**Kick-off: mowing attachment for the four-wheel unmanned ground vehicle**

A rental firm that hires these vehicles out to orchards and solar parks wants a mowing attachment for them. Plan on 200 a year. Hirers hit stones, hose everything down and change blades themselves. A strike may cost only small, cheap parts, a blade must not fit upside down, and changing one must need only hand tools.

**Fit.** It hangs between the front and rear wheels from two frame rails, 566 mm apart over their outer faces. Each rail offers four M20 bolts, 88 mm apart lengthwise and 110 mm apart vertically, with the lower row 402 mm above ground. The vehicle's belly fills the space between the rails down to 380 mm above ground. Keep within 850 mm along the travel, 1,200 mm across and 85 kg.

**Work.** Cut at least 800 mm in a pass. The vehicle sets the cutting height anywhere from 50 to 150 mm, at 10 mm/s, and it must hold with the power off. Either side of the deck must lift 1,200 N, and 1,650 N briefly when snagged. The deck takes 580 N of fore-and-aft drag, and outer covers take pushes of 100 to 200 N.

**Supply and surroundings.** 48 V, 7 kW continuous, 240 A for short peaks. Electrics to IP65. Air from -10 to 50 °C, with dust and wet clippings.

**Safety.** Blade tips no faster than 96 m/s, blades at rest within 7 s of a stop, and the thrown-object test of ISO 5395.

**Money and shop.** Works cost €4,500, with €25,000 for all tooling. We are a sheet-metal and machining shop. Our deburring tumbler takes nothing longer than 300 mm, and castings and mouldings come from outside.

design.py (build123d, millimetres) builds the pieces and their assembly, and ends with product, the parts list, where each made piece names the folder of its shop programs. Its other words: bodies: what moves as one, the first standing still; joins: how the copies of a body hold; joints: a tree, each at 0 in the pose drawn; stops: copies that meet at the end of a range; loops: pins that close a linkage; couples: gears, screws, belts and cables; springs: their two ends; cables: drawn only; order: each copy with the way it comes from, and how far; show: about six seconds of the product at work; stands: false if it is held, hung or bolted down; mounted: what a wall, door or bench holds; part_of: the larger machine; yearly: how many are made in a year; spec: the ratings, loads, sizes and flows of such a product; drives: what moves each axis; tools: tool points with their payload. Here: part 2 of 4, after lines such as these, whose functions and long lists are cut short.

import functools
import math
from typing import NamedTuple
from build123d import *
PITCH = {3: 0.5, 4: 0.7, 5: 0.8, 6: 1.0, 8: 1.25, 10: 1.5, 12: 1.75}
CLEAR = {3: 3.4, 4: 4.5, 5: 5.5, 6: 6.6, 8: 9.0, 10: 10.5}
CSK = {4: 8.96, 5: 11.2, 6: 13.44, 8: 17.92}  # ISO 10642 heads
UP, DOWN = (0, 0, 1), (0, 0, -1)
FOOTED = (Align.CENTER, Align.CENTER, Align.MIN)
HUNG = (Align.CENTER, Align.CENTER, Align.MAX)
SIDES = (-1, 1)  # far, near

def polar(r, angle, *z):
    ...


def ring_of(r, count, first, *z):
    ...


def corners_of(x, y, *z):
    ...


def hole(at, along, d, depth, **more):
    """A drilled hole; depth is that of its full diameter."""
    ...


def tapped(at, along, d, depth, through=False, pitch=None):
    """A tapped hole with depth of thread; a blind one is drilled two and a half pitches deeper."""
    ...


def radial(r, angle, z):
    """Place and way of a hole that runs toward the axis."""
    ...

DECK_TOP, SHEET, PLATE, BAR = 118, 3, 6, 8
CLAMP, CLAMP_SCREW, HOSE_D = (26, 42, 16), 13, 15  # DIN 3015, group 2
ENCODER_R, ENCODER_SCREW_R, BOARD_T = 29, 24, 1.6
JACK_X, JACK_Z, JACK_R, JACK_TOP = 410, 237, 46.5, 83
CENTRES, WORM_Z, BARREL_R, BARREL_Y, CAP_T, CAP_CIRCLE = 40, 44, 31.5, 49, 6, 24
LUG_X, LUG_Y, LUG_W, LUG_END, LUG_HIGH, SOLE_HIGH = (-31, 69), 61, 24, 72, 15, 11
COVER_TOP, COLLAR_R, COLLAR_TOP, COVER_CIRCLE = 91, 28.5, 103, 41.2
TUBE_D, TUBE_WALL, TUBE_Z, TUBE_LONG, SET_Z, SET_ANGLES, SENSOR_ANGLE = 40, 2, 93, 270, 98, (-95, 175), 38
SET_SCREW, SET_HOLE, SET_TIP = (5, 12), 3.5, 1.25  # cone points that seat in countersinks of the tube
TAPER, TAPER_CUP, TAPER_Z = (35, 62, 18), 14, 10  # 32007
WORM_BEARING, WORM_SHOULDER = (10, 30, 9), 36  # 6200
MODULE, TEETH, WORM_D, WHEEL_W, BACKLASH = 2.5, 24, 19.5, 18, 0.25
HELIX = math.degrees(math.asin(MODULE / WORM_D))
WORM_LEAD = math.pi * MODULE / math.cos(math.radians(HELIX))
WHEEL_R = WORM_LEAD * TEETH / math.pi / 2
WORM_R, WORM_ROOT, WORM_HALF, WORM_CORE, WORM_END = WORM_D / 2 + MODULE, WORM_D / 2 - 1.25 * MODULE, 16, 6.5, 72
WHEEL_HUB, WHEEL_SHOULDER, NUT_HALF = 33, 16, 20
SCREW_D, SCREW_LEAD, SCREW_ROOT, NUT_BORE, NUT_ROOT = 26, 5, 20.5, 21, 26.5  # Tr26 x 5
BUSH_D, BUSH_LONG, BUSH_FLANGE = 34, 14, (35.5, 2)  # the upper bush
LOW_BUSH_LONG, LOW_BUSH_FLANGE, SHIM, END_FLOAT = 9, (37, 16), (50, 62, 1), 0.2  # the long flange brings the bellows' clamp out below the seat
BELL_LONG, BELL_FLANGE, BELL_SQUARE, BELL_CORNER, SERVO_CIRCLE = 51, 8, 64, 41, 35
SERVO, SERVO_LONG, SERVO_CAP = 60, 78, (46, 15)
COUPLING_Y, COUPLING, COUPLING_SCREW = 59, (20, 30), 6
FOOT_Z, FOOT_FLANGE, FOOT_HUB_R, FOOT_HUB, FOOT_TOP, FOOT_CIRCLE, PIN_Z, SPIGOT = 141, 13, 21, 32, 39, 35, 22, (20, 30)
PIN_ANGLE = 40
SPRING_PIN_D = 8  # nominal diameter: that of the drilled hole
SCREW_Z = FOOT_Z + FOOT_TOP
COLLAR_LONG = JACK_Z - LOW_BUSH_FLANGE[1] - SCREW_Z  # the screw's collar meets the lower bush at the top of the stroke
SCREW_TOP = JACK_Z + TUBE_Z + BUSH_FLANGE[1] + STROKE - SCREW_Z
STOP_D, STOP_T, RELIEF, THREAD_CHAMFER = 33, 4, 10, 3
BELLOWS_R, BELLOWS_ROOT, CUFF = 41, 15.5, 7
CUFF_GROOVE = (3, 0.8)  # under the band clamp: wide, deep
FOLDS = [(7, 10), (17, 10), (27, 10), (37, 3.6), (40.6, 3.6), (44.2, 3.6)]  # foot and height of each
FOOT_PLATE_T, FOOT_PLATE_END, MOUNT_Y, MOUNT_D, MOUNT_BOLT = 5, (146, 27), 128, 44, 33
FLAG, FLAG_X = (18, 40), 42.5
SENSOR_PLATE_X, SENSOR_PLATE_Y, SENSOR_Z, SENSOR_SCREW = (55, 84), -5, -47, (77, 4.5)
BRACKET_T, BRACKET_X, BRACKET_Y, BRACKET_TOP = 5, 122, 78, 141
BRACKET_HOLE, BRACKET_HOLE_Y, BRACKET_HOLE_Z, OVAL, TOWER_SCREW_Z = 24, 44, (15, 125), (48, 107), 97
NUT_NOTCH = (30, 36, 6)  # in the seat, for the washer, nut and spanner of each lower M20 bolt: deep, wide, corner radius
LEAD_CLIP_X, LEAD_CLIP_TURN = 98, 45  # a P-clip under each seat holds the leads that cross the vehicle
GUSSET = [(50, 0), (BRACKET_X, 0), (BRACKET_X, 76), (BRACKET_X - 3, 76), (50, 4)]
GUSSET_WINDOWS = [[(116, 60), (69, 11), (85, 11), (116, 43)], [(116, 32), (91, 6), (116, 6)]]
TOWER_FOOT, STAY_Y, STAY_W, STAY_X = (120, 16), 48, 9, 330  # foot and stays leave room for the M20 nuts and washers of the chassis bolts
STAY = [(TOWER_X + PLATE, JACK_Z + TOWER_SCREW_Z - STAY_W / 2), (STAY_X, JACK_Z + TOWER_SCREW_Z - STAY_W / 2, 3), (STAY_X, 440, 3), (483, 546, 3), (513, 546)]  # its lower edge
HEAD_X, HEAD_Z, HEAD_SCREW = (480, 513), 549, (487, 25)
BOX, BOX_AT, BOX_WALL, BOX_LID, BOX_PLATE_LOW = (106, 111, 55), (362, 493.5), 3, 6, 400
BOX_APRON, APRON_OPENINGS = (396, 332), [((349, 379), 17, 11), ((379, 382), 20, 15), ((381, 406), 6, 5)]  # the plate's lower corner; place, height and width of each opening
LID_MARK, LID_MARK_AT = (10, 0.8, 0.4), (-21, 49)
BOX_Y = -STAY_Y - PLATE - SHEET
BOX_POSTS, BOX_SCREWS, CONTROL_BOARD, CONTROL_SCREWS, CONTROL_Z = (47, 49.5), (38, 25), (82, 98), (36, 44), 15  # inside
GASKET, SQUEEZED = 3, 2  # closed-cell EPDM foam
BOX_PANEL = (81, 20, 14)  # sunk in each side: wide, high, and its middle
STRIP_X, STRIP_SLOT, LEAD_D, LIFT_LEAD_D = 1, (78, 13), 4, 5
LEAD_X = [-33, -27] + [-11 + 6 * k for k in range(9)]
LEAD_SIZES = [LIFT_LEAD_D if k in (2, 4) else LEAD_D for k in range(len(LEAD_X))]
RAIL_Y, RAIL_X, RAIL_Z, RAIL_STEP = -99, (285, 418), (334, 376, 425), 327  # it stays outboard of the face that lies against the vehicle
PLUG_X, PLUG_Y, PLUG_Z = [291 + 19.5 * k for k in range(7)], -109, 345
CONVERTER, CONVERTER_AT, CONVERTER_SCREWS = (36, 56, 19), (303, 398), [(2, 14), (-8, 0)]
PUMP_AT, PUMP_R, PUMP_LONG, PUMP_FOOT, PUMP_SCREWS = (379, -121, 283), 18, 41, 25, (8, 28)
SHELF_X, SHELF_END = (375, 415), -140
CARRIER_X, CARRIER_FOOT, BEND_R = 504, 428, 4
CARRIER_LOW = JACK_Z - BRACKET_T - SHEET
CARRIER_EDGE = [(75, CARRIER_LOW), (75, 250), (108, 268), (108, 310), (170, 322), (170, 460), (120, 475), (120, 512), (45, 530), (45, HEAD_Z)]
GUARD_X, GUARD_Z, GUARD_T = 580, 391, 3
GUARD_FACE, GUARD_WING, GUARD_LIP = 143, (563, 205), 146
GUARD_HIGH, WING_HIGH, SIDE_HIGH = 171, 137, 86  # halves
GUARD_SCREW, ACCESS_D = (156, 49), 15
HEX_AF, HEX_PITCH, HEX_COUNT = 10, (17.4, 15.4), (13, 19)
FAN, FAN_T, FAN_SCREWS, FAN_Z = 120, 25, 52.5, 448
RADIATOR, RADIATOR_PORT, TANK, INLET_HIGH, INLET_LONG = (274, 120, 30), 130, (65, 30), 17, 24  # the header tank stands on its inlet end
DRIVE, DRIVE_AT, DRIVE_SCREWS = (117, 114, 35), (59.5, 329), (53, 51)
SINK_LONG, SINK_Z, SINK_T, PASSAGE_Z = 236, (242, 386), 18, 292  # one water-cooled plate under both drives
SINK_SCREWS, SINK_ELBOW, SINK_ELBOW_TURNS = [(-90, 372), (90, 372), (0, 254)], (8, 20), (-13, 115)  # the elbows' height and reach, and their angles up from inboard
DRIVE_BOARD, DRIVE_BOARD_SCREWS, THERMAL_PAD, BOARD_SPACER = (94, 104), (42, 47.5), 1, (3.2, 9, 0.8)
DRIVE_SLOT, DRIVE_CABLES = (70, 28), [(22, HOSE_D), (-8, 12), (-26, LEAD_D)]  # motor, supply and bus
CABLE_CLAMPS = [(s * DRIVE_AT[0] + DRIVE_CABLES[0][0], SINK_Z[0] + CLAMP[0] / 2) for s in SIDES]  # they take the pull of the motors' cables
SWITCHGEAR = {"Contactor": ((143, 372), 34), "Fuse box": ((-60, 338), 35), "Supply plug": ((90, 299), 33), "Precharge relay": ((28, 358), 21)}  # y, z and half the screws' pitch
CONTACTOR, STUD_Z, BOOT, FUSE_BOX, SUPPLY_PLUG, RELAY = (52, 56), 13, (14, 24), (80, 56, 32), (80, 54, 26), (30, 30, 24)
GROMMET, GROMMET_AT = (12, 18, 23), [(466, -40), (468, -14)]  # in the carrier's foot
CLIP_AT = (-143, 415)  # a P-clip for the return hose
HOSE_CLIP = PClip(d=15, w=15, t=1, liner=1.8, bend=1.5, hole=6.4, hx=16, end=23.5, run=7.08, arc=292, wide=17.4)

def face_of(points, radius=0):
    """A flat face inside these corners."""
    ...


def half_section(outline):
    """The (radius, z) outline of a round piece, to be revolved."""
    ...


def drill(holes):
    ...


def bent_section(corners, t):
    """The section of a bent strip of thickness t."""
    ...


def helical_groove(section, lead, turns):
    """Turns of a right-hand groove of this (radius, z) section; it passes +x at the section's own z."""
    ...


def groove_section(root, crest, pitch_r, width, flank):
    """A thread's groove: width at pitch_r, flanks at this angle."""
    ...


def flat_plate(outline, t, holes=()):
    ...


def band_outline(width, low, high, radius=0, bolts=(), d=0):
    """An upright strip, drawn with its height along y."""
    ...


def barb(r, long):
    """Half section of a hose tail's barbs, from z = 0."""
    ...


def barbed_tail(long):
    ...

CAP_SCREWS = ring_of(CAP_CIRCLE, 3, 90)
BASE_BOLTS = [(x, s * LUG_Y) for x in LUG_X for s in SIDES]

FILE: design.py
def bush_profiles(long, flange):
    """Outside and bore of a bush whose flange stands on z = 0 and takes the end stop's thrust. It is 0.07 tight, which closes its bore by 0.05."""
    seat, bore = BUSH_D / 2 + 0.035, SCREW_D / 2 + 0.075
    return [(seat - 0.5, -long), (seat, 1 - long), (seat, 0), (flange[0] / 2, 0), (flange[0] / 2, flange[1])], [(bore + 0.3, -long), (bore, 0.3 - long), (bore, flange[1])]


UPPER_BUSH, LOWER_BUSH = bush_profiles(BUSH_LONG, BUSH_FLANGE), bush_profiles(LOW_BUSH_LONG, LOW_BUSH_FLANGE)
BUSH_GROOVE = (LOW_BUSH_FLANGE[0] / 2 - CUFF_GROOVE[1], [LOW_BUSH_FLANGE[1] - CUFF / 2 + s * CUFF_GROOVE[0] / 2 for s in SIDES])


def make_upper_bush():
    with BuildPart() as bush:
        revolve(half_section(UPPER_BUSH[0] + UPPER_BUSH[1][::-1]), Axis.Z)
    return bush.part


def make_lower_bush():  # its flange also seats the bellows
    with BuildPart() as bush:
        revolve(half_section(LOWER_BUSH[0] + LOWER_BUSH[1][::-1]), Axis.Z)
        r, (low, high) = BUSH_GROOVE
        revolve(half_section([(r, low), (r + 2, low), (r + 2, high), (r, high)]), Axis.Z, mode=Mode.SUBTRACT)
    return bush.part


WHEEL_HALF = [(TAPER[0] / 2 - 0.6, WHEEL_HUB), (TAPER[0] / 2 + 0.01, WHEEL_HUB - 1), (TAPER[0] / 2 + 0.01, WHEEL_SHOULDER), (21.5, WHEEL_SHOULDER), (21.5, WHEEL_W / 2), (WHEEL_R + MODULE, WHEEL_W / 2)]
NUT_MOUTH_R = NUT_ROOT / 2 + 0.5
NUT_MOUTH = [(NUT_MOUTH_R, WHEEL_HUB), (NUT_MOUTH_R, NUT_HALF), (NUT_BORE / 2, NUT_HALF - (NUT_MOUTH_R - NUT_BORE / 2))]  # the thread starts from a chamfer of 45 degrees
THREAD_PITCH_R = (SCREW_D - SCREW_LEAD / 2) / 2
SCREW_GROOVE = groove_section(SCREW_ROOT / 2, SCREW_D / 2 + 0.3, THREAD_PITCH_R, SCREW_LEAD / 2 + 0.1, 15)
NUT_GROOVE = groove_section(NUT_ROOT / 2, NUT_BORE / 2 - 0.3, THREAD_PITCH_R, SCREW_LEAD / 2 + 0.1, 15)
WORM_GROOVE = groove_section(WORM_ROOT, WORM_R + 0.3, WORM_D / 2, WORM_LEAD / 2 + 0.1, 20)


def wheel_teeth():
    """The wheel's section: involute teeth, one of them on +x."""
    pressure = math.atan(math.tan(math.radians(20)) / math.cos(math.radians(HELIX)))
    base, root, tip = WHEEL_R * math.cos(pressure), WHEEL_R - 1.25 * MODULE, WHEEL_R + MODULE + 0.2
    involute = lambda r: math.tan(a := math.acos(min(base / r, 1))) - a
    half = lambda r: math.degrees((WORM_LEAD / 2 - BACKLASH) / 2 / WHEEL_R + involute(WHEEL_R) - involute(r))
    radii, edges = [base + (tip - base) * f for f in (0, 0.1, 0.35, 0.65, 1)], []
    for k in range(TEETH):
        a = 360 / TEETH * k
        rise, fall = ([polar(r, a + s * half(r)) for r in radii] for s in SIDES)
        foot = [polar(root, a - half(base)), polar(root, a + half(base)), polar(root, a + 360 / TEETH - half(base))]
        edges += [Edge.make_line(foot[0], rise[0]), Edge.make_spline([Vector(p) for p in rise]), Edge.make_line(rise[-1], fall[-1]),
                  Edge.make_spline([Vector(p) for p in fall[::-1]]), Edge.make_line(fall[0], foot[1]), Edge.make_line(foot[1], foot[2])]
    return Face(Wire(edges))


def make_worm_wheel():
    """The wheel is also the lift screw's nut."""
    twist = math.degrees(WHEEL_W * math.tan(math.radians(HELIX)) / WHEEL_R)
    rim = Solid.extrude_linear_with_rotation(Pos(0, 0, -WHEEL_W / 2) * Rot(0, 0, -twist / 2) * wheel_teeth(), (0, 0, 0), (0, 0, WHEEL_W), twist)
    hub = NUT_MOUTH[::-1] + WHEEL_HALF[:-2]
    with BuildPart() as wheel:
        revolve(half_section(hub + [(r, -z) for r, z in hub[::-1]]), Axis.Z)
        turns = range(-NUT_HALF // SCREW_LEAD - 1, NUT_HALF // SCREW_LEAD + 1)
        add(helical_groove(NUT_GROOVE, SCREW_LEAD, turns), mode=Mode.SUBTRACT)
        add((rim & Solid.make_cylinder(WHEEL_R + MODULE, 2 * WHEEL_W, Plane.XY.offset(-WHEEL_W))) - Solid.make_cylinder(20, 2 * WHEEL_W, Plane.XY.offset(-WHEEL_W)))
    return wheel.part


WORM_JOURNAL, WORM_TAIL = WORM_BEARING[0] / 2 + 0.004, -WORM_SHOULDER - WORM_BEARING[2]
WORM_SHORT_END = [(WORM_JOURNAL - 0.5, WORM_TAIL), (WORM_JOURNAL, WORM_TAIL + 0.5), (WORM_JOURNAL, -WORM_SHOULDER), (WORM_CORE, -WORM_SHOULDER), (WORM_CORE, -WORM_HALF - 4), (WORM_R, -WORM_HALF), (WORM_R, WORM_HALF)]
WORM_LONG_END = [(3.5, WORM_END), (3.99, WORM_END - 0.5), (3.99, 1 - WORM_TAIL), (WORM_JOURNAL - 0.5, 1 - WORM_TAIL), (WORM_JOURNAL, 0.5 - WORM_TAIL), (WORM_JOURNAL, WORM_SHOULDER), (WORM_CORE, WORM_SHOULDER), (WORM_CORE, WORM_HALF + 4), (WORM_R, WORM_HALF)]
WORM_FLAT = (3.5, 14)  # for the coupling: from the axis, long
CENTRE_HOLE = 3


def make_worm():
    c = CENTRE_HOLE / 2
    with BuildPart() as worm:
        revolve(half_section([(0, WORM_TAIL + c), (c, WORM_TAIL), *WORM_SHORT_END, *WORM_LONG_END[-2::-1], (c, WORM_END), (0, WORM_END - c)]), Axis.Z)
        add(helical_groove(WORM_GROOVE, WORM_LEAD, range(-3, 3)), mode=Mode.SUBTRACT)
        with Locations((WORM_FLAT[0], 0, WORM_END)):
            Box(2, 10, WORM_FLAT[1], align=(Align.MIN, Align.CENTER, Align.MAX), mode=Mode.SUBTRACT)
    return worm.part


THREAD_FROM, RELIEF_R = COLLAR_LONG + RELIEF, SCREW_D / 2 - THREAD_CHAMFER
SCREW_CREST = [(RELIEF_R, SCREW_TOP), (SCREW_D / 2, SCREW_TOP - THREAD_CHAMFER), (SCREW_D / 2, THREAD_FROM + THREAD_CHAMFER), (RELIEF_R, THREAD_FROM)]  # both ends are chamfered to below the root
SCREW_FOOT = [(SPIGOT[0] / 2 - 1, -SPIGOT[1]), (SPIGOT[0] / 2 - 0.015, 1 - SPIGOT[1]), (SPIGOT[0] / 2 - 0.015, 0), (14.5, 0), (14.5, COLLAR_LONG)]
SCREW_HOLES = [tapped((0, 0, SCREW_TOP), DOWN, 8, 16), hole(*radial(SPIGOT[0] / 2, PIN_ANGLE, PIN_Z - FOOT_TOP), SPRING_PIN_D, SPIGOT[0] + 2)]
SCREW_PHASE = (JACK_Z + WORM_Z - SCREW_Z + SCREW_LEAD / 2) % SCREW_LEAD  # its groove lies on the nut's crest


def make_lift_screw():
    with BuildPart() as screw:
        revolve(half_section([(0, -SPIGOT[1]), *SCREW_FOOT, (RELIEF_R, COLLAR_LONG), *SCREW_CREST[::-1], (0, SCREW_TOP)]), Axis.Z)
        turns = range(THREAD_FROM // SCREW_LEAD - 1, SCREW_TOP // SCREW_LEAD + 1)
        add(helical_groove([(r, z + SCREW_PHASE) for r, z in SCREW_GROOVE], SCREW_LEAD, turns), mode=Mode.SUBTRACT)
        drill(SCREW_HOLES)
    return screw.part


def make_stop_washer():
    with BuildPart() as washer:
        with BuildSketch():
            Circle(STOP_D / 2)
            Circle(4.2, mode=Mode.SUBTRACT)
        extrude(amount=STOP_T)
    return washer.part


CAP_SPIGOT = BARREL_Y + WORM_TAIL - END_FLOAT / 2
PILOT_R = WORM_BEARING[1] / 2 - 0.02
CAP_OUTSIDE = [(PILOT_R - 0.5, -CAP_SPIGOT), (PILOT_R, 0.5 - CAP_SPIGOT), (PILOT_R, 0), (BARREL_R, 0), (BARREL_R, CAP_T)]
CAP_RECESS, CAP_DIMPLE = (12.5, 2), (6.5, 0.5)
CAP_HOLES = [hole((*p, CAP_T), DOWN, CLEAR[6], CAP_T + 0.5) for p in CAP_SCREWS]


def make_worm_cap():
    with BuildPart() as cap:
        revolve(half_section([(0, -CAP_SPIGOT), *CAP_OUTSIDE, (0, CAP_T)]), Axis.Z)
        drill([hole((0, 0, -CAP_SPIGOT), UP, 2 * CAP_RECESS[0], CAP_RECESS[1], point=0), hole((0, 0, CAP_T), DOWN, 2 * CAP_DIMPLE[0], CAP_DIMPLE[1], point=0), *CAP_HOLES])
    return cap.part


BELL_SEAT, SERVO_PILOT = 8, (50, 3)
BELL_OUTSIDE = [*CAP_OUTSIDE[:-1], (BARREL_R, BELL_LONG - BELL_FLANGE), (BELL_CORNER, BELL_LONG - BELL_FLANGE), (BELL_CORNER, BELL_LONG)]
BELL_INSIDE = [(SERVO_PILOT[0] / 2 + 0.5, BELL_LONG), (SERVO_PILOT[0] / 2 + 0.02, BELL_LONG - 0.5), (SERVO_PILOT[0] / 2 + 0.02, BELL_LONG - 3.5), (15, BELL_LONG - 3.5), (15, 5), (12.5, 5), (12.5, -CAP_SPIGOT)]
BELL_SCREWS, SERVO_SCREWS = [(x, -y) for x, y in CAP_SCREWS], ring_of(SERVO_CIRCLE, 4, 45)
BELL_BORES = [hole((*p, BELL_LONG), DOWN, 11, BELL_LONG - BELL_SEAT, point=0) for p in BELL_SCREWS]
BELL_HOLES = [hole((*p, BELL_LONG), DOWN, CLEAR[6], BELL_LONG + 0.5) for p in BELL_SCREWS] + [tapped((*p, BELL_LONG), DOWN, 5, BELL_FLANGE, through=True) for p in SERVO_SCREWS]
BELL_KEY_HOLES = [hole((COUPLING_SCREW, BARREL_R, COUPLING_Y - BARREL_Y + z), (0, -1, 0), 7, 21) for z in (5, COUPLING[1] - 5)]  # in line with the coupling's clamp screws, and to drain


def make_motor_bell():
    with BuildPart() as bell:
        revolve(half_section(BELL_OUTSIDE + BELL_INSIDE), Axis.Z)
        Box(BELL_SQUARE, BELL_SQUARE, 3 * BELL_LONG, mode=Mode.INTERSECT)
        drill(BELL_BORES + BELL_HOLES + BELL_KEY_HOLES)
    return bell.part


TUBE_HOLES = [hole(*radial(TUBE_D / 2, SENSOR_ANGLE, SET_Z - TUBE_Z), 5.5, TUBE_WALL + 1)] + [hole(*radial(TUBE_D / 2, a, SET_Z - TUBE_Z), 2, TUBE_WALL + 1, countersink=SET_HOLE) for a in SET_ANGLES]


def make_grease_nipple():
    """DIN 71412 C; its head points to +x."""
    head = [(0, 0), (3, 0), (3, 4.5), (2.45, 5.9), (2.45, 7.3), (3.25, 8.3), (3.25, 9.4), (1.6, 12), (0, 12)]
    with BuildPart() as nipple:
        with BuildSketch():
            RegularPolygon(4.5, 6, major_radius=False, rotation=30)
        extrude(amount=12.5)
        revolve(half_section(shank(6, 5.5) + [(0, 0)]), Axis.Z)
        revolve(Pos(0, 0, 8) * (Plane.YZ * half_section(head)), Axis((0, 0, 8), (1, 0, 0)))
    return nipple.part


def make_screw_tube():
    with BuildPart() as tube:
        with BuildSketch():
            Circle(TUBE_D / 2)
            Circle(TUBE_D / 2 - TUBE_WALL, mode=Mode.SUBTRACT)
        extrude(amount=TUBE_LONG)
        drill(TUBE_HOLES)
    return tube.part


def make_tube_cap():
    with BuildPart() as cap:
        Cylinder(TUBE_D / 2, SHEET, align=FOOTED)
    return cap.part


FOOT_BOLTS = ring_of(FOOT_CIRCLE, 4, 45)
FOOT_OUTSIDE = [(BUSH_D / 2 - 0.5, FOOT_TOP), (BUSH_D / 2, FOOT_TOP - 0.5), (BUSH_D / 2, FOOT_HUB), (FOOT_HUB_R, FOOT_HUB), (FOOT_HUB_R, FOOT_FLANGE), (JACK_R - 0.5, FOOT_FLANGE), (JACK_R, FOOT_FLANGE - 0.5), (JACK_R, 0)]
FOOT_INSIDE = [(SPIGOT[0] / 2 + 0.8, FOOT_TOP), (SPIGOT[0] / 2 + 0.01, FOOT_TOP - 0.8), (SPIGOT[0] / 2 + 0.01, 0)]
FOOT_HOLES = [tapped((*p, FOOT_FLANGE), DOWN, 8, FOOT_FLANGE, through=True) for p in FOOT_BOLTS] + [hole(*radial(FOOT_HUB_R, PIN_ANGLE, PIN_Z), SPRING_PIN_D, 2 * FOOT_HUB_R + 2)]


def make_jack_foot():
    with BuildPart() as foot:
        revolve(half_section(FOOT_OUTSIDE + FOOT_INSIDE[::-1]), Axis.Z)
        drill(FOOT_HOLES)
    return foot.part


def make_foot_plate():
    end, r = FOOT_PLATE_END
    with BuildPart() as plate:
        with BuildSketch():
            add(face_of([(JACK_R, -45), (JACK_R, 45), (r + 5, end), (r - 13, end + r), (13 - r, end + r), (-r - 5, end), (-JACK_R, 45), (-JACK_R, -45), (-r - 5, -end), (13 - r, -end - r), (r - 13, -end - r), (r + 5, -end)], 18))
            with Locations(*FOOT_BOLTS):
                Circle(CLEAR[8] / 2, mode=Mode.SUBTRACT)
            with Locations((0, -MOUNT_Y), (0, MOUNT_Y)):
                Circle(MOUNT_D / 2 + 0.3, mode=Mode.SUBTRACT)
                with Locations((0, -MOUNT_BOLT), (0, MOUNT_BOLT)):
                    Circle(CLEAR[6] / 2, mode=Mode.SUBTRACT)
        extrude(amount=FOOT_PLATE_T, dir=UP)
    return plate.part


def make_flag():
    return flat_plate(band_outline(FLAG[0], 0, FLAG[1]), SHEET)


def make_sensor_plate():
    with BuildPart() as plate:
        with BuildSketch():
            add(face_of([(SENSOR_PLATE_X[0], -BRACKET_T), (SENSOR_PLATE_X[0], SENSOR_Z - 10), (SENSOR_PLATE_X[1], SENSOR_Z - 10), (SENSOR_PLATE_X[1], -BRACKET_T)]))
            with Locations(*[(SENSOR_SCREW[0], SENSOR_Z + s * SENSOR_SCREW[1]) for s in SIDES]):
                SlotCenterToCenter(2.4, CLEAR[3], mode=Mode.SUBTRACT)  # to set the sensor's gap
        extrude(amount=SHEET / 2, both=True)
    return plate.part


CHASSIS_HOLES = [hole((s * BRACKET_HOLE_Y, TOWER_SCREW_Z, BRACKET_T), DOWN, CLEAR[6], BRACKET_T + 1, countersink=CSK[6]) for s in SIDES]


def make_chassis_plate(holes=CHASSIS_HOLES):
    """Lies against the vehicle's frame rail, on four M20 bolts with ISO 7089 washers and ISO 7040 nuts."""
    with BuildPart() as plate:
        with BuildSketch():
            add(band_outline(2 * BRACKET_Y, -BRACKET_T, BRACKET_TOP, 5, [(s * BRACKET_HOLE_Y, z) for s in SIDES for z in BRACKET_HOLE_Z], BRACKET_HOLE))
            with Locations((0, sum(BRACKET_HOLE_Z) / 2)):
                SlotOverall(OVAL[1], OVAL[0], rotation=90, mode=Mode.SUBTRACT)
        extrude(amount=BRACKET_T, dir=UP)
        drill(holes)
    return plate.part


SEAT_HOLES = [tapped((LEAD_CLIP_X, 0, 0), UP, 5, BRACKET_T, through=True)]


def make_jack_seat(holes=SEAT_HOLES):
    edge = [(BRACKET_X, BRACKET_Y), (-8, BRACKET_Y), (LUG_X[0] - 6, LUG_END), (LUG_X[0] - 12, LUG_Y)]
    with BuildPart() as seat:
        with BuildSketch():
            add(face_of(edge + [(x, -y) for x, y in edge[::-1]]))
            Circle(23, mode=Mode.SUBTRACT)
            with Locations(*BASE_BOLTS):
                Circle(CLEAR[8] / 2, mode=Mode.SUBTRACT)
            with Locations(*[(BRACKET_X, s * BRACKET_HOLE_Y) for s in SIDES]):
                RectangleRounded(2 * NUT_NOTCH[0], *NUT_NOTCH[1:], mode=Mode.SUBTRACT)
        extrude(amount=BRACKET_T, dir=UP)
        drill(holes)
    return seat.part


def make_gusset():
    with BuildPart() as gusset:
        with BuildSketch():
            add(face_of(GUSSET))
            for window in GUSSET_WINDOWS:
                add(face_of(window, 1.5), mode=Mode.SUBTRACT)
        extrude(amount=BRACKET_T / 2, both=True)
    return gusset.part


def make_bellows():
    """z = 0 is the lower cuff's edge."""
    top = FOOT_TOP - FOOT_HUB + COLLAR_LONG
    outer = [p for z, high in FOLDS for p in ((BELLOWS_ROOT + 1.5, z + 0.1 * high), (BELLOWS_R, z + high / 2 - 0.7), (BELLOWS_R, z + high / 2 + 0.7), (BELLOWS_ROOT + 1.5, z + high - 0.1))]
    inner = [p for z, high in FOLDS for p in ((BELLOWS_ROOT, z + 0.1 * high + 1), (BELLOWS_R - 3, z + high / 2), (BELLOWS_ROOT, z + high - 1.1))]
    seat, foot = LOW_BUSH_FLANGE[0] / 2 - 0.2, BUSH_D / 2 - 0.2
    cuffs = [(FOOT_HUB_R, top - 0.6), (FOOT_HUB_R, top + CUFF), (seat, top + CUFF), (seat, top), (BELLOWS_ROOT, top)]
    with BuildPart() as bellows:
        revolve(half_section([(foot, 0), (FOOT_HUB_R, 0), (FOOT_HUB_R, CUFF + 1.5), *outer[1:-1], *cuffs, *inner[-1:0:-1], (foot, inner[0][1])]), Axis.Z)
        for z in (1, top + 1):  # a band clamp on each cuff
            with Locations((0, 0, z)):
                add(make_ring(2 * FOOT_HUB_R - 1, 2 * FOOT_HUB_R + 1, CUFF - 2))
    return bellows.part


MOUNT_HIGH, MOUNT_NUT = FOOT_Z - FOOT_PLATE_T - DECK_TOP, 10


def make_rubber_mount():
    """z = 0 is the face of its flange."""
    with BuildPart() as mount:
        with BuildSketch():
            SlotCenterToCenter(2 * MOUNT_BOLT, 18, rotation=90)
            Circle(MOUNT_D / 2 + 3)
        extrude(amount=-5)
        revolve(half_section([(0, 3 - MOUNT_HIGH), (16, 3 - MOUNT_HIGH), (19, -5), (MOUNT_D / 2, -4), (MOUNT_D / 2, 5), (19.5, 5), (18, 1.5), (13, 1.5), (12.5, 3), (0, 3)]), Axis.Z)
        Cylinder(7.03, 2 * MOUNT_HIGH, mode=Mode.SUBTRACT)
        with Locations((0, -MOUNT_BOLT), (0, MOUNT_BOLT)):
            Cylinder(6, MOUNT_NUT, align=HUNG)
            Cylinder(3, MOUNT_NUT, align=HUNG, mode=Mode.SUBTRACT)
    return mount.part


def make_mount_core():
    """The mount's sleeve, with a washer at each end; it can rock in the rubber."""
    with BuildPart() as core:
        revolve(half_section([(4, -MOUNT_HIGH), (20, -MOUNT_HIGH), (20, 3 - MOUNT_HIGH), (7, 3 - MOUNT_HIGH), (7, 3), (12.5, 3), (12, 6), (4, 6)]), Axis.Z)
    return core.part


def make_servo_case():
    """z = 0 is the mounting face; the shaft points to -z."""
    with BuildPart() as case:
        with BuildSketch():
            Rectangle(SERVO, SERVO)
            Circle(BELL_CORNER - 0.5, mode=Mode.INTERSECT)
            with Locations(*SERVO_SCREWS):
                Circle(CLEAR[5] / 2, mode=Mode.SUBTRACT)
        extrude(amount=7)
        for z, long, side in ((7, SERVO_LONG - 21, SERVO - 2), (SERVO_LONG - 14, 14, SERVO)):
            with BuildSketch(Plane.XY.offset(z)):
                Rectangle(side, side)
                Rectangle(2 * SERVO_CIRCLE - 10, 2 * SERVO_CIRCLE - 10, rotation=45, mode=Mode.INTERSECT)
                Rectangle(side, SERVO / 2 + 6)
                Rectangle(SERVO / 2 + 6, side)
            extrude(amount=long)
        revolve(half_section([(0, SERVO_LONG), (SERVO_CAP[0] / 2, SERVO_LONG), (SERVO_CAP[0] / 2, SERVO_LONG + SERVO_CAP[1] - 2), (SERVO_CAP[0] / 2 - 2, SERVO_LONG + SERVO_CAP[1]), (0, SERVO_LONG + SERVO_CAP[1])]), Axis.Z)  # encoder
        Cylinder(SERVO_PILOT[0] / 2, SERVO_PILOT[1], align=HUNG)
        with Locations((0, SERVO / 2, SERVO_LONG - 22)):
            Box(24, 12, 16)  # cable outlet
        Cylinder(4.05, 2 * (SERVO_LONG - 5), mode=Mode.SUBTRACT)
        with Locations((0, 0, 11)):
            Cylinder(16.4, SERVO_LONG - 28, align=FOOTED, mode=Mode.SUBTRACT)
    return case.part


def make_servo_shaft():
    with BuildPart() as shaft:
        with Locations((0, 0, -25)):
            Cylinder(4, SERVO_LONG + 19, align=FOOTED)
        with Locations((0, 0, 11.1)):
            Cylinder(16, SERVO_LONG - 28.2, align=FOOTED)  # armature
        with Locations((WORM_FLAT[0], 0, -25)):
            Box(2, 10, WORM_FLAT[1] + 1, align=(Align.MIN, Align.CENTER, Align.MIN), mode=Mode.SUBTRACT)
    return shaft.part


def make_coupling():
    r, long = COUPLING[0] / 2, COUPLING[1]
    with BuildPart() as coupling:
        revolve(half_section([(0, 0), (r, 0), (r, 11), (r - 1, 11), (r - 1, long - 11), (r, long - 11), (r, long), (0, long)]), Axis.Z)
        with BuildSketch():
            Circle(4)
            with Locations((WORM_FLAT[0], 0)):
                Rectangle(2, 10, align=(Align.MIN, Align.CENTER), mode=Mode.SUBTRACT)
        extrude(amount=long, mode=Mode.SUBTRACT)
    return coupling.part


def make_top_sensor():
    """In the sensor plate's coordinates; its face looks at the flag."""
    with BuildPart() as sensor:
        with Locations((FLAG_X + SHEET + 2, SENSOR_Z, 0)):
            Box(44, 15, 8, align=(Align.MIN, Align.CENTER, Align.CENTER))
        with Locations(*[(SENSOR_SCREW[0], SENSOR_Z + s * SENSOR_SCREW[1]) for s in SIDES]):
            Cylinder(1.5, 8, mode=Mode.SUBTRACT)
    return sensor.part


SENSOR_GAP, SENSOR_OUT = 0.8, 7
SENSOR_LONG = COLLAR_R - STOP_D / 2 - SENSOR_GAP


def make_bottom_sensor():
    """It sees the stop washer near the bottom of the stroke; its lock nut sets the gap."""
    with BuildPart() as sensor:
        Cylinder(2.5, SENSOR_LONG, align=HUNG)
        Cylinder(2.5, SENSOR_OUT, align=FOOTED)
        add(hexagon(7, 2.5))
    return sensor.part


# ---------------------------------------------------------------- tower, carrier, guard and electrics
TOWER_FOOT_HOLES = [tapped((s * BRACKET_HOLE_Y, 0, 0), UP, 6, PLATE, through=True) for s in SIDES]
HEAD_HOLES = [hole((HEAD_SCREW[0], s * HEAD_SCREW[1], PLATE), DOWN, CLEAR[6], PLATE + 1, countersink=CSK[6]) for s in SIDES]


def make_tower_foot(holes=TOWER_FOOT_HOLES):
    return flat_plate(band_outline(TOWER_FOOT[0], -TOWER_FOOT[1] / 2, TOWER_FOOT[1] / 2, 2), PLATE, holes)


def make_stay():
    with BuildPart() as stay:
        extrude(bent_section(STAY, STAY_W), PLATE)
    return stay.part


def make_tower_head(holes=HEAD_HOLES):
    return flat_plate(face_of([(HEAD_X[0], -STAY_Y), (HEAD_X[1], -STAY_Y), (HEAD_X[1], STAY_Y), (HEAD_X[0], STAY_Y)]), PLATE, holes)


SPRUE_HOLE = 10  # clears the stub of the sprue on the control box's floor


def make_box_plate():
    (x, z), (right, low), left = BOX_AT, BOX_APRON, STAY_X - STAY_W
    with BuildPart() as plate:
        with BuildSketch():
            add(face_of([(-BOX[0] / 2, BOX[1] / 2 + 1), (-BOX[0] / 2, BOX_PLATE_LOW - z), (left - x, BOX_PLATE_LOW - z), (left - x, low - z), (right - x, low - z), (right - x, -BOX[1] / 2 - 6), (BOX[0] / 2, -BOX[1] / 2), (BOX[0] / 2, BOX[1] / 2 + 1)], 4))
            with Locations(*corners_of(*BOX_SCREWS)):
                Circle(2, mode=Mode.SUBTRACT)
            Circle(SPRUE_HOLE / 2, mode=Mode.SUBTRACT)
            for at, high, wide in APRON_OPENINGS:
                with Locations((at[0] - x, at[1] - z)):
                    SlotOverall(high, wide, rotation=90, mode=Mode.SUBTRACT)
        extrude(amount=SHEET, dir=UP)
    return plate.part


RAIL = [(RAIL_X[0], RAIL_Y - SHEET), (RAIL_STEP, RAIL_Y - SHEET, SHEET), (RAIL_STEP, BOX_Y)]
RAIL_ARM = 22


def plug_rail_face():
    """The rail as seen from the front, up to where its arm bends back."""
    low, step, top = RAIL_Z
    bend = RAIL_STEP - 2 * SHEET
    with BuildSketch() as rail:
        add(face_of([(RAIL_X[0], low), (RAIL_X[1], low), (RAIL_X[1], step), (bend, step), (bend, top), (RAIL_X[0], top)]))
        fillet(rail.vertices().filter_by(lambda v: v.X in RAIL_X), 4)
        with Locations(*[(x, PLUG_Z) for x in PLUG_X]):
            Circle(3, mode=Mode.SUBTRACT)
        with Locations(*[(CONVERTER_AT[0] + x, CONVERTER_AT[1] + z) for x, z in CONVERTER_SCREWS]):
            Circle(CLEAR[4] / 2, mode=Mode.SUBTRACT)
    return rail.sketch


def make_plug_rail():
    with BuildPart() as rail:
        extrude(Plane.XZ.offset(-RAIL_Y) * plug_rail_face(), SHEET, dir=(0, -1, 0))
        extrude(Pos(0, 0, RAIL_Z[2] - RAIL_ARM) * bent_section([(RAIL_STEP - 2 * SHEET - 1, RAIL_Y - SHEET), *RAIL[1:]], SHEET), RAIL_ARM)
    return rail.part


SHELF_TOP = PUMP_AT[2] - PUMP_FOOT
SHELF = [(-BRACKET_Y, JACK_Z - BRACKET_T), (-BRACKET_Y, SHELF_TOP, SHEET), (SHELF_END, SHELF_TOP)]


def make_pump_shelf():
    with BuildPart() as shelf:
        extrude(Plane.YZ.offset(SHELF_X[0]) * bent_section(SHELF, SHEET), SHELF_X[1] - SHELF_X[0], dir=(1, 0, 0))
        drill([hole((PUMP_AT[0] + x, PUMP_AT[1], SHELF_TOP), DOWN, CLEAR[4], SHEET + 1) for x in PUMP_SCREWS])
    return shelf.part


CARRIER = [(CARRIER_FOOT, CARRIER_LOW), (CARRIER_X, CARRIER_LOW, BEND_R), (CARRIER_X, HEAD_Z, BEND_R), (HEAD_SCREW[0] - 11, HEAD_Z)]
FAN_AT = [(s * FAN / 2, FAN_Z) for s in SIDES]
FAN_BOLTS = [(y + i, z + j) for y, z in FAN_AT for i, j in corners_of(FAN_SCREWS, FAN_SCREWS)]

DRIVE_BOLTS, DRIVE_BOARD_BOLTS = ([(s * DRIVE_AT[0] + i, DRIVE_AT[1] + j) for s in SIDES for i, j in corners_of(*screws)] for screws in (DRIVE_SCREWS, DRIVE_BOARD_SCREWS))
GUARD_BOLTS = [(y, GUARD_Z + z) for y, z in corners_of(*GUARD_SCREW)]
GEAR_BOLTS = [(y, z + s * half) for (y, z), half in SWITCHGEAR.values() for s in SIDES]
CONTACTOR_BOLTS, UNIT_BOLTS = GEAR_BOLTS[:2], GEAR_BOLTS[2:]
CABLE_CLAMP_BOLTS, CLIP_BOLT = [(y + s * CLAMP_SCREW, z) for y, z in CABLE_CLAMPS for s in SIDES], (CLIP_AT[0] + HOSE_CLIP.hx, CLIP_AT[1])
CLINCH_D = 8.75
CARRIER_HOLES = [hole((CARRIER_X, y, z), (-1, 0, 0), CLEAR[4], SHEET + 1, countersink=CSK[4]) for y, z in CONTACTOR_BOLTS]


def make_carrier(holes=CARRIER_HOLES):
    with BuildPart() as carrier:
        extrude(Plane.XZ * bent_section(CARRIER, SHEET), max(y for y, _ in CARRIER_EDGE), both=True)
        extrude(Plane.YZ * face_of(CARRIER_EDGE + [(-y, z) for y, z in CARRIER_EDGE[::-1]]), CARRIER_X + 1, dir=(1, 0, 0), mode=Mode.INTERSECT)
        with BuildSketch(Plane.YZ.offset(CARRIER_X)):
            for d, places in ((4, FAN_BOLTS + UNIT_BOLTS), (5, SINK_SCREWS), (6, [CLIP_BOLT])):
                with Locations(*places):
                    Circle(CLEAR[d] / 2)
            with Locations(*GUARD_BOLTS):
                Circle(CLINCH_D / 2)
            for y, z in FAN_AT:  # grilles that keep fingers out of the fans
                for k in range(-5, 6):
                    with Locations((y + 10 * k, z)):
                        SlotOverall(2 * math.sqrt(56 ** 2 - (10 * k) ** 2), 7, rotation=90)
        extrude(amount=-SHEET, mode=Mode.SUBTRACT)
        with Locations((JACK_X, 0, CARRIER_LOW)):
            Cylinder(BELLOWS_R + 5, SHEET, align=FOOTED, mode=Mode.SUBTRACT)
        with Locations(*[(*p, CARRIER_LOW) for p in GROMMET_AT]):
            Cylinder(GROMMET[1] / 2, SHEET, align=FOOTED, mode=Mode.SUBTRACT)
        drill([hole((JACK_X - LUG_X[0], s * LUG_Y, CARRIER_LOW), UP, CLEAR[8], SHEET + 1) for s in SIDES] + [hole((HEAD_SCREW[0], s * HEAD_SCREW[1], HEAD_Z), DOWN, CLEAR[6], SHEET + 1) for s in SIDES] + list(holes))
    return carrier.part


GUARD_HALF = [(GUARD_X, GUARD_FACE, 3), (*GUARD_WING, 3), (CARRIER_X, GUARD_WING[1], 3), (CARRIER_X, GUARD_LIP)]
GUARD = [(x, -y, *r) for x, y, *r in GUARD_HALF[::-1]] + GUARD_HALF
HEXAGON = ring_of(HEX_AF / math.sqrt(3), 6, 30)
WING_ANGLE = math.degrees(math.atan2(GUARD_X - GUARD_WING[0], GUARD_WING[1] - GUARD_FACE))


def hex_places():
    (across, down), (columns, rows) = HEX_PITCH, HEX_COUNT
    places = [((i - (columns - 1) / 2 + (0.25 if j % 2 == 0 else -0.25)) * across, ((rows - 1) / 2 - j) * down, j) for j in range(rows) for i in range(columns)]
    return [(y, z) for y, z, j in places if not (j in (14, 15) and -45 < y < 55 or j in (16, 17) and -63 < y < 72)]


def wing_cuts():
    """What is cut from a wing, along it from the face's bend: two slots, the access holes, and its slanted ends."""
    slant = math.cos(math.radians(WING_ANGLE))
    long = (GUARD_WING[1] - GUARD_FACE) / slant
    with BuildSketch() as cuts:
        for s in SIDES:
            add(face_of([(25, s * 11), (40, s * 11), (40, s * 109), (25, s * 119)], 1.5))
            add(face_of([(3, s * GUARD_HIGH), (long - 6, s * WING_HIGH), (long + 9, s * WING_HIGH), (long + 9, s * (GUARD_HIGH + 1)), (3, s * (GUARD_HIGH + 1))]))
            with Locations(((GUARD_SCREW[0] - GUARD_FACE) / slant + 0.3, s * GUARD_SCREW[1])):
                Circle(ACCESS_D / 2)
    return cuts.sketch


def make_guard():
    """z = 0 is its middle."""
    scoop = WING_HIGH - SIDE_HIGH
    with BuildPart() as guard:
        extrude(bent_section(GUARD, GUARD_T), GUARD_HIGH, both=True)
        wing = Plane((GUARD_X, GUARD_FACE, 0), x_dir=polar(1, 90 + WING_ANGLE, 0), z_dir=polar(1, WING_ANGLE, 0)) * wing_cuts()
        for cuts in (wing, wing.mirror(Plane.XZ)):
            extrude(cuts, 12, both=True, mode=Mode.SUBTRACT)
        with BuildSketch(Plane.XZ):  # the sides are scooped out for the hoses
            for s in SIDES:
                with Locations((GUARD_WING[0] - 11, s * SIDE_HIGH)):
                    RectangleRounded(4 * scoop, 4 * scoop, scoop - 9, align=(Align.MAX, Align.MIN if s > 0 else Align.MAX))
                with Locations((GUARD_WING[0] - 2, s * WING_HIGH)):
                    Rectangle(scoop, scoop, align=(Align.MAX, Align.MIN if s > 0 else Align.MAX))
        extrude(amount=GUARD_WING[1] + 1, both=True, mode=Mode.SUBTRACT)
        drill([hole((CARRIER_X + GUARD_T, y, z), (-1, 0, 0), CLEAR[6], GUARD_T + 1) for y, z in corners_of(*GUARD_SCREW)])
        vent = Solid.extrude(Plane.YZ * face_of(HEXAGON), (-2 * GUARD_T, 0, 0))
        add(Compound([Pos(GUARD_X + 1, y, z) * vent for y, z in hex_places()]), mode=Mode.SUBTRACT)
    return guard.part


def notch_outline(slot):
    """A notch that opens toward +y, with 3 degrees on its flanks."""
    wide, high = slot[0] / 2, slot[1] / 2
    return face_of([(-wide, high), (0.1 * high - wide, -high), (wide - 0.1 * high, -high), (wide, high)])


def entry_notch(size, x, slot):
    return Solid.extrude(Pos(x, -size[1] / 2, size[2] - SQUEEZED - slot[1] / 2) * (Plane.XZ * notch_outline(slot)), (0, 2 * BOX_WALL, 0))


def moulded_case(size, posts, x, slot):
    """An open case with a notch for its cables and a post in each corner; the posts stand proud of the rim and limit the gasket's squeeze."""
    rim = Plane.XY.offset(size[2] - SQUEEZED)
    with BuildPart() as case:
        with BuildSketch(rim):
            RectangleRounded(size[0], size[1], 5)
        extrude(amount=-rim.origin.Z, taper=1)
        extrude(rim * case_room(size, posts), rim.origin.Z - BOX_WALL, dir=DOWN, taper=1, mode=Mode.SUBTRACT)
        fillet(case.edges().filter_by_position(Axis.Z, BOX_WALL - 0.1, BOX_WALL + 0.1), 1.2)
        with Locations(*corners_of(*posts, rim.origin.Z)):
            Cylinder(3.4, SQUEEZED, align=FOOTED)
        add(entry_notch(size, x, slot), mode=Mode.SUBTRACT)
    return case.part


def case_room(size, posts):
    with BuildSketch() as room:
        Rectangle(size[0] - 2 * BOX_WALL, size[1] - 2 * BOX_WALL)
        with Locations(*corners_of(posts[0] + 2, posts[1] + 2)):
            RectangleRounded(15, 15, 5, mode=Mode.SUBTRACT)
        fillet(room.vertices().filter_by(lambda v: abs(v.X) > size[0] / 2 - BOX_WALL - 0.1 or abs(v.Y) > size[1] / 2 - BOX_WALL - 0.1), 2.5)
    return room.sketch


def case_gasket(size, posts):
    with BuildPart() as gasket:
        with BuildSketch():
            RectangleRounded(size[0], size[1], 5)
            add(case_room(size, posts), mode=Mode.SUBTRACT)
            with Locations(*corners_of(*posts)):
                Circle(3.6, mode=Mode.SUBTRACT)
        extrude(amount=GASKET, dir=UP)
    return gasket.part


def make_control_box():
    """z = 0 lies on the box plate."""
    with BuildPart() as box:
        add(moulded_case(BOX, BOX_POSTS, STRIP_X, STRIP_SLOT))
        with Locations(*corners_of(*CONTROL_SCREWS)):
            Cone(3.3, 3, CONTROL_Z, align=FOOTED)
        with Locations(*corners_of(*BOX_SCREWS)):
            Cone(4, 3.7, CONTROL_Z - 1, align=FOOTED)
        with Locations(*corners_of(*BOX_POSTS)):
            Cone(3.2, 2.6, BOX[2] - 18, align=FOOTED, mode=Mode.SUBTRACT)  # the posts are cored from behind
        with Locations(*[(s * BOX[0] / 2, 0, BOX_PANEL[2]) for s in SIDES]):
            Box(3, *BOX_PANEL[:2], mode=Mode.SUBTRACT)
        with Locations(*corners_of(*BOX_POSTS, BOX[2])):
            Cone(1.25, 1.45, 15, align=HUNG, mode=Mode.SUBTRACT)
        drill([hole((*p, CONTROL_Z), DOWN, 2.3, 8.5, point=0) for p in corners_of(*CONTROL_SCREWS)] + [hole((*p, 0), UP, 2.8, 11, point=0) for p in corners_of(*BOX_SCREWS)])
    return box.part


def make_box_lid():
    with BuildPart() as lid:
        with BuildSketch():
            RectangleRounded(BOX[0], BOX[1], 5)
        extrude(amount=BOX_LID, taper=1.5)
        chamfer(lid.edges().group_by(Axis.Z)[-1], 1.5)
        extrude(case_room(BOX, BOX_POSTS), BOX_LID - BOX_WALL, dir=UP, mode=Mode.SUBTRACT)
        fillet(lid.edges().filter_by_position(Axis.Z, BOX_LID - BOX_WALL - 0.1, BOX_LID - BOX_WALL + 0.1), 1.2)
        with BuildSketch(Plane.XY.offset(BOX_WALL)):
            with Locations(*corners_of(BOX_POSTS[0] + 3, BOX_POSTS[1] + 3)):
                RectangleRounded(14, 14, 4)
        extrude(amount=BOX_LID, mode=Mode.SUBTRACT)  # the screws lie in notches at the corners
        with BuildSketch(Plane.XY.offset(BOX_LID)):
            with Locations(*[Location((LID_MARK_AT[0], s * LID_MARK_AT[1]), -45 * s) for s in SIDES]):
                SlotOverall(*LID_MARK[:2])
        extrude(amount=-LID_MARK[2], taper=15, mode=Mode.SUBTRACT)
        drill([hole((*p, BOX_WALL), DOWN, 3.9, BOX_WALL + 1) for p in corners_of(*BOX_POSTS)])
    return lid.part


def make_box_gasket():
    return case_gasket(BOX, BOX_POSTS)


def make_drive_cover():  # z = 0 is its outside
    with BuildPart() as cover:
        add(moulded_case(DRIVE, DRIVE_SCREWS, 0, DRIVE_SLOT))
        with Locations(*corners_of(*DRIVE_SCREWS)):
            Cone(2.55, 2.15, DRIVE[2], align=FOOTED, mode=Mode.SUBTRACT)
    return cover.part


def make_drive_gasket():
    return case_gasket(DRIVE, DRIVE_SCREWS)


SINK_FACE_HOLES = [[tapped((*p, SINK_T), DOWN, d, deep) for p in places] for d, deep, places in ((3, 5, DRIVE_BOARD_BOLTS), (4, 11, DRIVE_BOLTS), (6, 13, CABLE_CLAMP_BOLTS))]
SINK_BACK_HOLES = [[tapped((*p, 0), UP, d, deep) for p in places] for d, deep, places in ((4, 8, UNIT_BOLTS), (5, 10, SINK_SCREWS))]
SINK_PORTS = [{**tapped((s * SINK_LONG / 2, PASSAGE_Z, SINK_T / 2), (-s, 0, 0), 12, 10, pitch=1.5), "depth": SINK_LONG / 2 + 2} for s in SIDES]  # the passage is drilled from both ends


def make_heat_sink():
    """x runs along the vehicle, y is the height, and z = 0 lies on the carrier."""
    with BuildPart() as sink:
        extrude(band_outline(SINK_LONG, *SINK_Z), SINK_T, dir=UP)
        drill(sum(SINK_FACE_HOLES + SINK_BACK_HOLES, SINK_PORTS))
    return sink.part


def make_sink_elbow():
    """Sealed in its thread; the tail points to +x."""
    high, reach = SINK_ELBOW
    with BuildPart() as elbow:
        Cylinder(6, 8, align=HUNG)
        Box(12, 14, high + 6, align=FOOTED)
        with Locations(Location((0, 0, high), (0, 90, 0))):
            add(barbed_tail(reach))
            Cylinder(3, reach, align=FOOTED, mode=Mode.SUBTRACT)
        with Locations((0, 0, high + 3.5)):
            Cylinder(3.5, 3 * high, align=HUNG, mode=Mode.SUBTRACT)
    return elbow.part


def make_grommet():
    """It is pushed in from above, and a barb holds it."""
    bore, neck, lip = (d / 2 for d in GROMMET)
    with BuildPart() as grommet:
        revolve(half_section([(bore, -4), (neck - 0.5, -4), (neck + 1, -1), (neck + 1, 0), (neck, 0), (neck, SHEET), (lip, SHEET), (lip - 1, SHEET + 2), (bore, SHEET + 2)]), Axis.Z)
    return grommet.part


def make_p_clip_band(clip):
    r, b = clip.d / 2 + clip.liner + clip.t / 2, clip.bend + clip.t / 2  # to the middle of the band: the loop, the upper leg's bend
    zl, zu = r + clip.t / 2, 1.5 * clip.t + 0.2
    fall = math.asin((zl - zu - b) / (r + b))
    xb = (r + b) * math.cos(fall)
    deg = math.degrees(fall)
    with BuildPart() as band:
        with BuildLine(Plane.XZ) as path:
            Line((clip.end, clip.t / 2), (0, clip.t / 2))
            CenterArc((0, zl), r, -90, -270 - deg)
            CenterArc((xb, zu + b), b, 180 - deg, 90 + deg)
            Line((xb, zu), (clip.end, zu))
        with BuildSketch(Plane(origin=(clip.end, 0, clip.t / 2), x_dir=(0, 1, 0), z_dir=(-1, 0, 0))):
            Rectangle(clip.w, clip.t)
        sweep(path=path.line)
        with Locations((clip.hx, 0)):
            Cylinder(clip.hole / 2, 10, mode=Mode.SUBTRACT)
        fillet(band.edges().filter_by(Axis.Z).group_by(Axis.X)[-1], 0.4 * clip.w)  # the legs' rounded ends
    return band.part


def make_p_clip_liner(clip):
    r = clip.d / 2 + clip.liner  # the band's inside
    zl = r + clip.t
    with BuildPart() as liner:
        with BuildSketch(Plane.YZ) as channel:  # a channel that grips the band's edges
            with Locations((0, (clip.t + clip.liner - 0.8) / 2)):
                Rectangle(clip.wide, clip.t + clip.liner + 0.8)
            with Locations((0, clip.t / 2)):
                Rectangle(clip.w + 0.1, clip.t + 0.1, mode=Mode.SUBTRACT)
            with Locations((0, -0.5)):
                Rectangle(clip.w - 4, 1.2, mode=Mode.SUBTRACT)
        extrude(amount=clip.run)
        revolve(channel.sketch, axis=Axis((0, 0, zl), (0, 1, 0)), revolution_arc=clip.arc)
        split(bisect_by=Plane.XY)  # the screw presses the lips flat on the face below
    return liner.part


def board_blank(size, screws):
    with BuildPart() as board:
        with BuildSketch():
            RectangleRounded(*size, 3)
            with Locations(*corners_of(*screws)):
                Circle(1.6, mode=Mode.SUBTRACT)
        extrude(amount=BOARD_T)
    return board.part


def make_control_board():
    return board_blank(CONTROL_BOARD, CONTROL_SCREWS)


def make_drive_board():
    return board_blank(DRIVE_BOARD, DRIVE_BOARD_SCREWS)


def make_thermal_pad():
    with BuildPart() as pad:
        with BuildSketch():
            RectangleRounded(*DRIVE_BOARD, 2)
            with Locations(*corners_of(DRIVE_BOARD[0] / 2, DRIVE_BOARD[1] / 2)):
                RectangleRounded(*[size - 2 * at + BOARD_SPACER[1] + 1 for size, at in zip(DRIVE_BOARD, DRIVE_BOARD_SCREWS)], 3, mode=Mode.SUBTRACT)  # for the spacers, which set its squeeze
        extrude(amount=THERMAL_PAD)
    return pad.part


def cable_entry(slot, holes, proud):
    """A rubber entry strip that fills a notch; z = 0 is the wall's outside, +z points out."""
    with BuildPart() as entry:
        extrude(notch_outline(slot), -BOX_WALL, dir=UP)
        Box(slot[0] + 4, slot[1], proud, align=FOOTED)
        for x, d in holes:
            with Locations((x, 0)):
                Cylinder(d / 2, 4 * proud, mode=Mode.SUBTRACT)
    return entry.part


def make_box_entry():
    return cable_entry(STRIP_SLOT, [(x - STRIP_X, d) for x, d in zip(LEAD_X, LEAD_SIZES)], 6)


def make_drive_entry():
    """It is slit to each hole, lies on the gasket, and stays on the cables when the cover slides off it."""
    with BuildPart() as entry:
        add(cable_entry(DRIVE_SLOT, [], 4))
        with Locations((0, 0, -BOX_WALL)):
            Box(DRIVE_SLOT[0] + 4, DRIVE_SLOT[1], 1.5, align=HUNG)
        for x, d in DRIVE_CABLES:
            with Locations((-x, 0)):
                Cylinder(d / 2, 16, mode=Mode.SUBTRACT)
    return entry.part


SOCKET_END, PLUG_END = -31, 38  # where the leads leave
SOCKET_FOOT = (7, 1, 12)  # holds the socket off the rail, so that the plug slides on freely


def make_inline_socket():
    """Upright, with its peg toward +y at z = 0."""
    reach = RAIL_Y - SHEET - PLUG_Y
    depth = reach - SOCKET_FOOT[1]
    with BuildPart() as socket:
        for z, high, w in ((-25, 13, 10), (-12, 19, 12)):
            with BuildSketch(Plane.XY.offset(z)):
                RectangleRounded(w, 2 * depth - (12 - w), 2.5)
            extrude(amount=high)
        with Locations((0, 0, SOCKET_END)):
            Cone(2.9, 3.6, 6, align=FOOTED)
        with Locations(*[(s * 5, y, -20) for s in SIDES for y in (-1.3, 1.3)]):
            Box(1.4, 1.2, 8)  # ribs of the gland nut
        with Locations((0, -depth - 1, -5)):
            Box(4, 2.5, 16)  # latch
        with Locations((-3.5, -depth - 0.4, -7), (3.5, -depth - 0.4, -7)):
            Box(1.2, 1.6, 10)
        with Locations((0, reach - SOCKET_FOOT[1] / 2, 0)):
            Box(*SOCKET_FOOT)
        revolve(Plane.ZX * half_section([(0, 0), (2.9, 0), (2.9, reach + SHEET + 0.1), (3.4, reach + SHEET + 0.1), (2.2, reach + SHEET + 3), (0, reach + SHEET + 3)]), Axis.Y)
        with Locations((0, reach + SHEET, 0)):
            Box(1.6, 2 * SHEET + 2, 8, mode=Mode.SUBTRACT)  # a split, barbed peg
        with Locations((0, 0, 7)):
            Box(7, 7, 3.5, align=HUNG, mode=Mode.SUBTRACT)
    return socket.part


def make_inline_plug():
    with BuildPart() as plug:
        with Locations((0, 0, 7)):
            Box(7, 7, 3.5, align=HUNG)
        for z, high, w in ((7, 9, 11), (16, 2, 9), (18, 13, 10.5)):
            with BuildSketch(Plane.XY.offset(z)):
                RectangleRounded(w, w, 2.5)
            extrude(amount=high)
        with Locations((0, 0, 31)):
            Cone(3.6, 2.9, PLUG_END - 31, align=FOOTED)
        with Locations((0, 0, 26)):
            with PolarLocations(5.25, 4):
                with Locations((0, -1.7), (0, 1.7)):
                    Box(1.4, 1.2, 8)  # ribs of the gland nut
        with Locations((0, -5.5, 12)):
            Box(4, 2.4, 6)  # the latch's catch
    return plug.part


def make_converter():
    with BuildPart() as converter:
        with BuildSketch():
            RectangleRounded(*CONVERTER[:2], 3)
        extrude(amount=-CONVERTER[2])
        drill([hole((*p, 0), DOWN, 4, 8, point=0) for p in CONVERTER_SCREWS])
    return converter.part


PUMP_OUTLET, PUMP_HEAD = PUMP_LONG + 7, 14


def make_pump():
    """Its axis is x; the inlet is axial, the outlet points down."""
    with BuildPart() as pump:
        outline = [(0, 0), (PUMP_R - 1.5, 0), (PUMP_R, 1.5), (PUMP_R, PUMP_LONG - 1), (PUMP_R - 1, PUMP_LONG), (PUMP_R + 1, PUMP_LONG + 1), (PUMP_R + 1, PUMP_LONG + PUMP_HEAD - 3), (PUMP_R - 3, PUMP_LONG + PUMP_HEAD), (4, PUMP_LONG + PUMP_HEAD)]
        revolve(Plane.YZ * half_section(outline + [(r, z + PUMP_LONG + PUMP_HEAD + 3) for r, z in [(4, 0)] + barb(4, 15)] + [(0, PUMP_LONG + PUMP_HEAD + 18)]), Axis.X)
        with Locations(*[(PUMP_LONG + 1, y, z) for y, z in ring_of(PUMP_R + 1.5, 4, 45)]):
            Cylinder(2.6, 18, rotation=(0, 90, 0))  # the head's screws
        with Locations(Location((PUMP_OUTLET, 0, 0), (180, 0, 0))):
            add(barbed_tail(PUMP_R + 18))
        with Locations((sum(PUMP_SCREWS) / 2, 0, -PUMP_FOOT)):
            Box(32, 30, 3, align=FOOTED)
            Box(30, 12, 10, align=FOOTED)
        drill([hole((x, 0, -PUMP_FOOT), UP, 4, 7, point=0) for x in PUMP_SCREWS])
    return pump.part


RADIATOR_INLET = Location((-RADIATOR_PORT, RADIATOR[1] / 2 + INLET_HIGH, 0), (135, 0, 0))


def make_radiator():  # z = 0 lies on the fans
    long, high, deep = RADIATOR
    with BuildPart() as radiator:
        Box(long, high, deep, align=FOOTED)
        with Locations((0, 0, 0), (0, 0, deep)):
            Box(2 * FAN - 4, high - 24, 6, mode=Mode.SUBTRACT)
        with GridLocations(0, 9.6, 1, 10):
            Box(2 * FAN - 20, 6, 3 * deep, mode=Mode.SUBTRACT)  # the finned gaps between its flat tubes
        with Locations(Location((RADIATOR_PORT, -high / 2, deep / 2), (90, 0, 0))):
            add(barbed_tail(14))
        with Locations((-long / 2, high / 2, 0)):
            Box(*TANK, deep, align=(Align.MIN, Align.MIN, Align.MIN))
        with Locations(RADIATOR_INLET * Pos(0, 0, -6)):
            add(barbed_tail(INLET_LONG + 6))
        with Locations(Location((TANK[0] - long / 2 - 15, high / 2 + TANK[1], deep / 2), (-90, 0, 0))):
            Cylinder(12, 8, align=FOOTED)  # filler and pressure cap, the loop's highest point
        drill([hole((y, z - FAN_Z, 0), UP, 4, 9, point=0) for y, z in FAN_BOLTS])
    return radiator.part


def make_fan():
    with BuildPart() as fan:
        with BuildSketch(Plane.XY, Plane.XY.offset(FAN_T - 4)):
            RectangleRounded(FAN - 0.4, FAN - 0.4, 6)
        extrude(amount=4)
        Cylinder(FAN / 2 - 0.5, FAN_T, align=FOOTED)
        with Locations(*corners_of(FAN_SCREWS, FAN_SCREWS)):
            Cylinder(5, FAN_T, align=FOOTED)
            Cylinder(2.15, FAN_T, align=FOOTED, mode=Mode.SUBTRACT)
        Cylinder(FAN / 2 - 2.5, FAN_T, align=FOOTED, mode=Mode.SUBTRACT)
        with Locations((0, 0, 1)):
            Cylinder(21, FAN_T - 1, align=FOOTED)
        with Locations((0, 0, FAN_T)):
            Box(FAN - 3, 4, 3, align=HUNG)
            Box(4, FAN - 3, 3, align=HUNG)
        with Locations((0, 0, 11)):
            with PolarLocations(36, 7):
                Box(36, 22, 1.5, rotation=(45, 0, 0))
    return fan.part


EAR_T = 6


def eared(unit, d=CLEAR[4]):
    """The base of a unit that is held by two screws; its ears lie along y."""
    half = SWITCHGEAR[unit][1]
    with BuildSketch() as base:
        SlotCenterToCenter(2 * half, 14, rotation=90)
        with Locations((0, -half), (0, half)):
            Circle(d / 2, mode=Mode.SUBTRACT)
    return base.sketch


def make_contactor():
    with BuildPart() as contactor:
        extrude(eared("Contactor", 4), EAR_T)  # with brass inserts
        Cylinder(CONTACTOR[0] / 2, CONTACTOR[1], align=FOOTED)
        for s in SIDES:  # a rubber boot covers each stud and its lug
            with Locations((0, s * STUD_Z, CONTACTOR[1])):
                Cylinder(11, BOOT[0] + 2, align=FOOTED)
            with Locations(Location((0, s * STUD_Z, CONTACTOR[1] + BOOT[0] / 2), (0, -90, 0))):
                Cylinder(8, BOOT[1], align=FOOTED)
    return contactor.part


def eared_case(unit, size):
    with BuildPart() as case:
        extrude(eared(unit), EAR_T)
        with BuildSketch():
            RectangleRounded(*size[:2], 3)
        extrude(amount=size[2])
    return case.part


def make_fuse_box():
    return eared_case("Fuse box", FUSE_BOX)


def make_precharge_relay():
    return eared_case("Precharge relay", RELAY)


def make_supply_plug():
    """Its mouth faces the rear, where nothing stands in the way of the vehicle's half."""
    with BuildPart() as plug:
        add(eared_case("Supply plug", SUPPLY_PLUG))
        with Locations((SUPPLY_PLUG[0] / 2, 0, SUPPLY_PLUG[2] / 2)):
            Box(50, SUPPLY_PLUG[1] - 7, SUPPLY_PLUG[2] - 7, mode=Mode.SUBTRACT)
    return plug.part


# ---------------------------------------------------------------- standard parts
def shank(d, long, top=0):
    return [(0, -long), (d / 2 - 0.6 * PITCH[d], -long), (d / 2, 0.6 * PITCH[d] - long), (d / 2, top)]


def socket_screw(outline, key, top, deep):
    with BuildPart() as screw:
        revolve(half_section(outline), Axis.Z)
        with BuildSketch(Plane.XY.offset(top)):
            RegularPolygon(key / 2, 6, major_radius=False)
        extrude(amount=-deep, mode=Mode.SUBTRACT)
    return screw.part


def make_cap_screw(d, long):
    r, key = {3: (2.75, 2.5), 4: (3.5, 3), 5: (4.25, 4), 6: (5, 5)}[d]
    return socket_screw(shank(d, long) + [(r, 0), (r, 0.9 * d), (r - 0.1 * d, d), (0, d)], key, d, 0.55 * d)


def make_button_screw(d, long):
    r, high = 0.95 * d, 0.55 * d
    return socket_screw(shank(d, long) + [(r, 0), (r, 0.15 * high), (0.85 * r, 0.55 * high), (0.45 * r, high), (0, high)], 0.63 * d, high, 0.35 * d)


def make_countersunk_screw(d, long):
    return socket_screw(shank(d, long, (d - CSK[d]) / 2) + [(CSK[d] / 2, 0), (0, 0)], 0.64 * d, 0, 0.4 * d)


def make_set_screw(d, long, tip=SET_TIP):
    return socket_screw([(0, -long), (tip / 2, -long), (d / 2, (d - tip) / 2 - long), (d / 2, 0), (0, 0)], d / 2, 0, min(3, 0.4 * long))
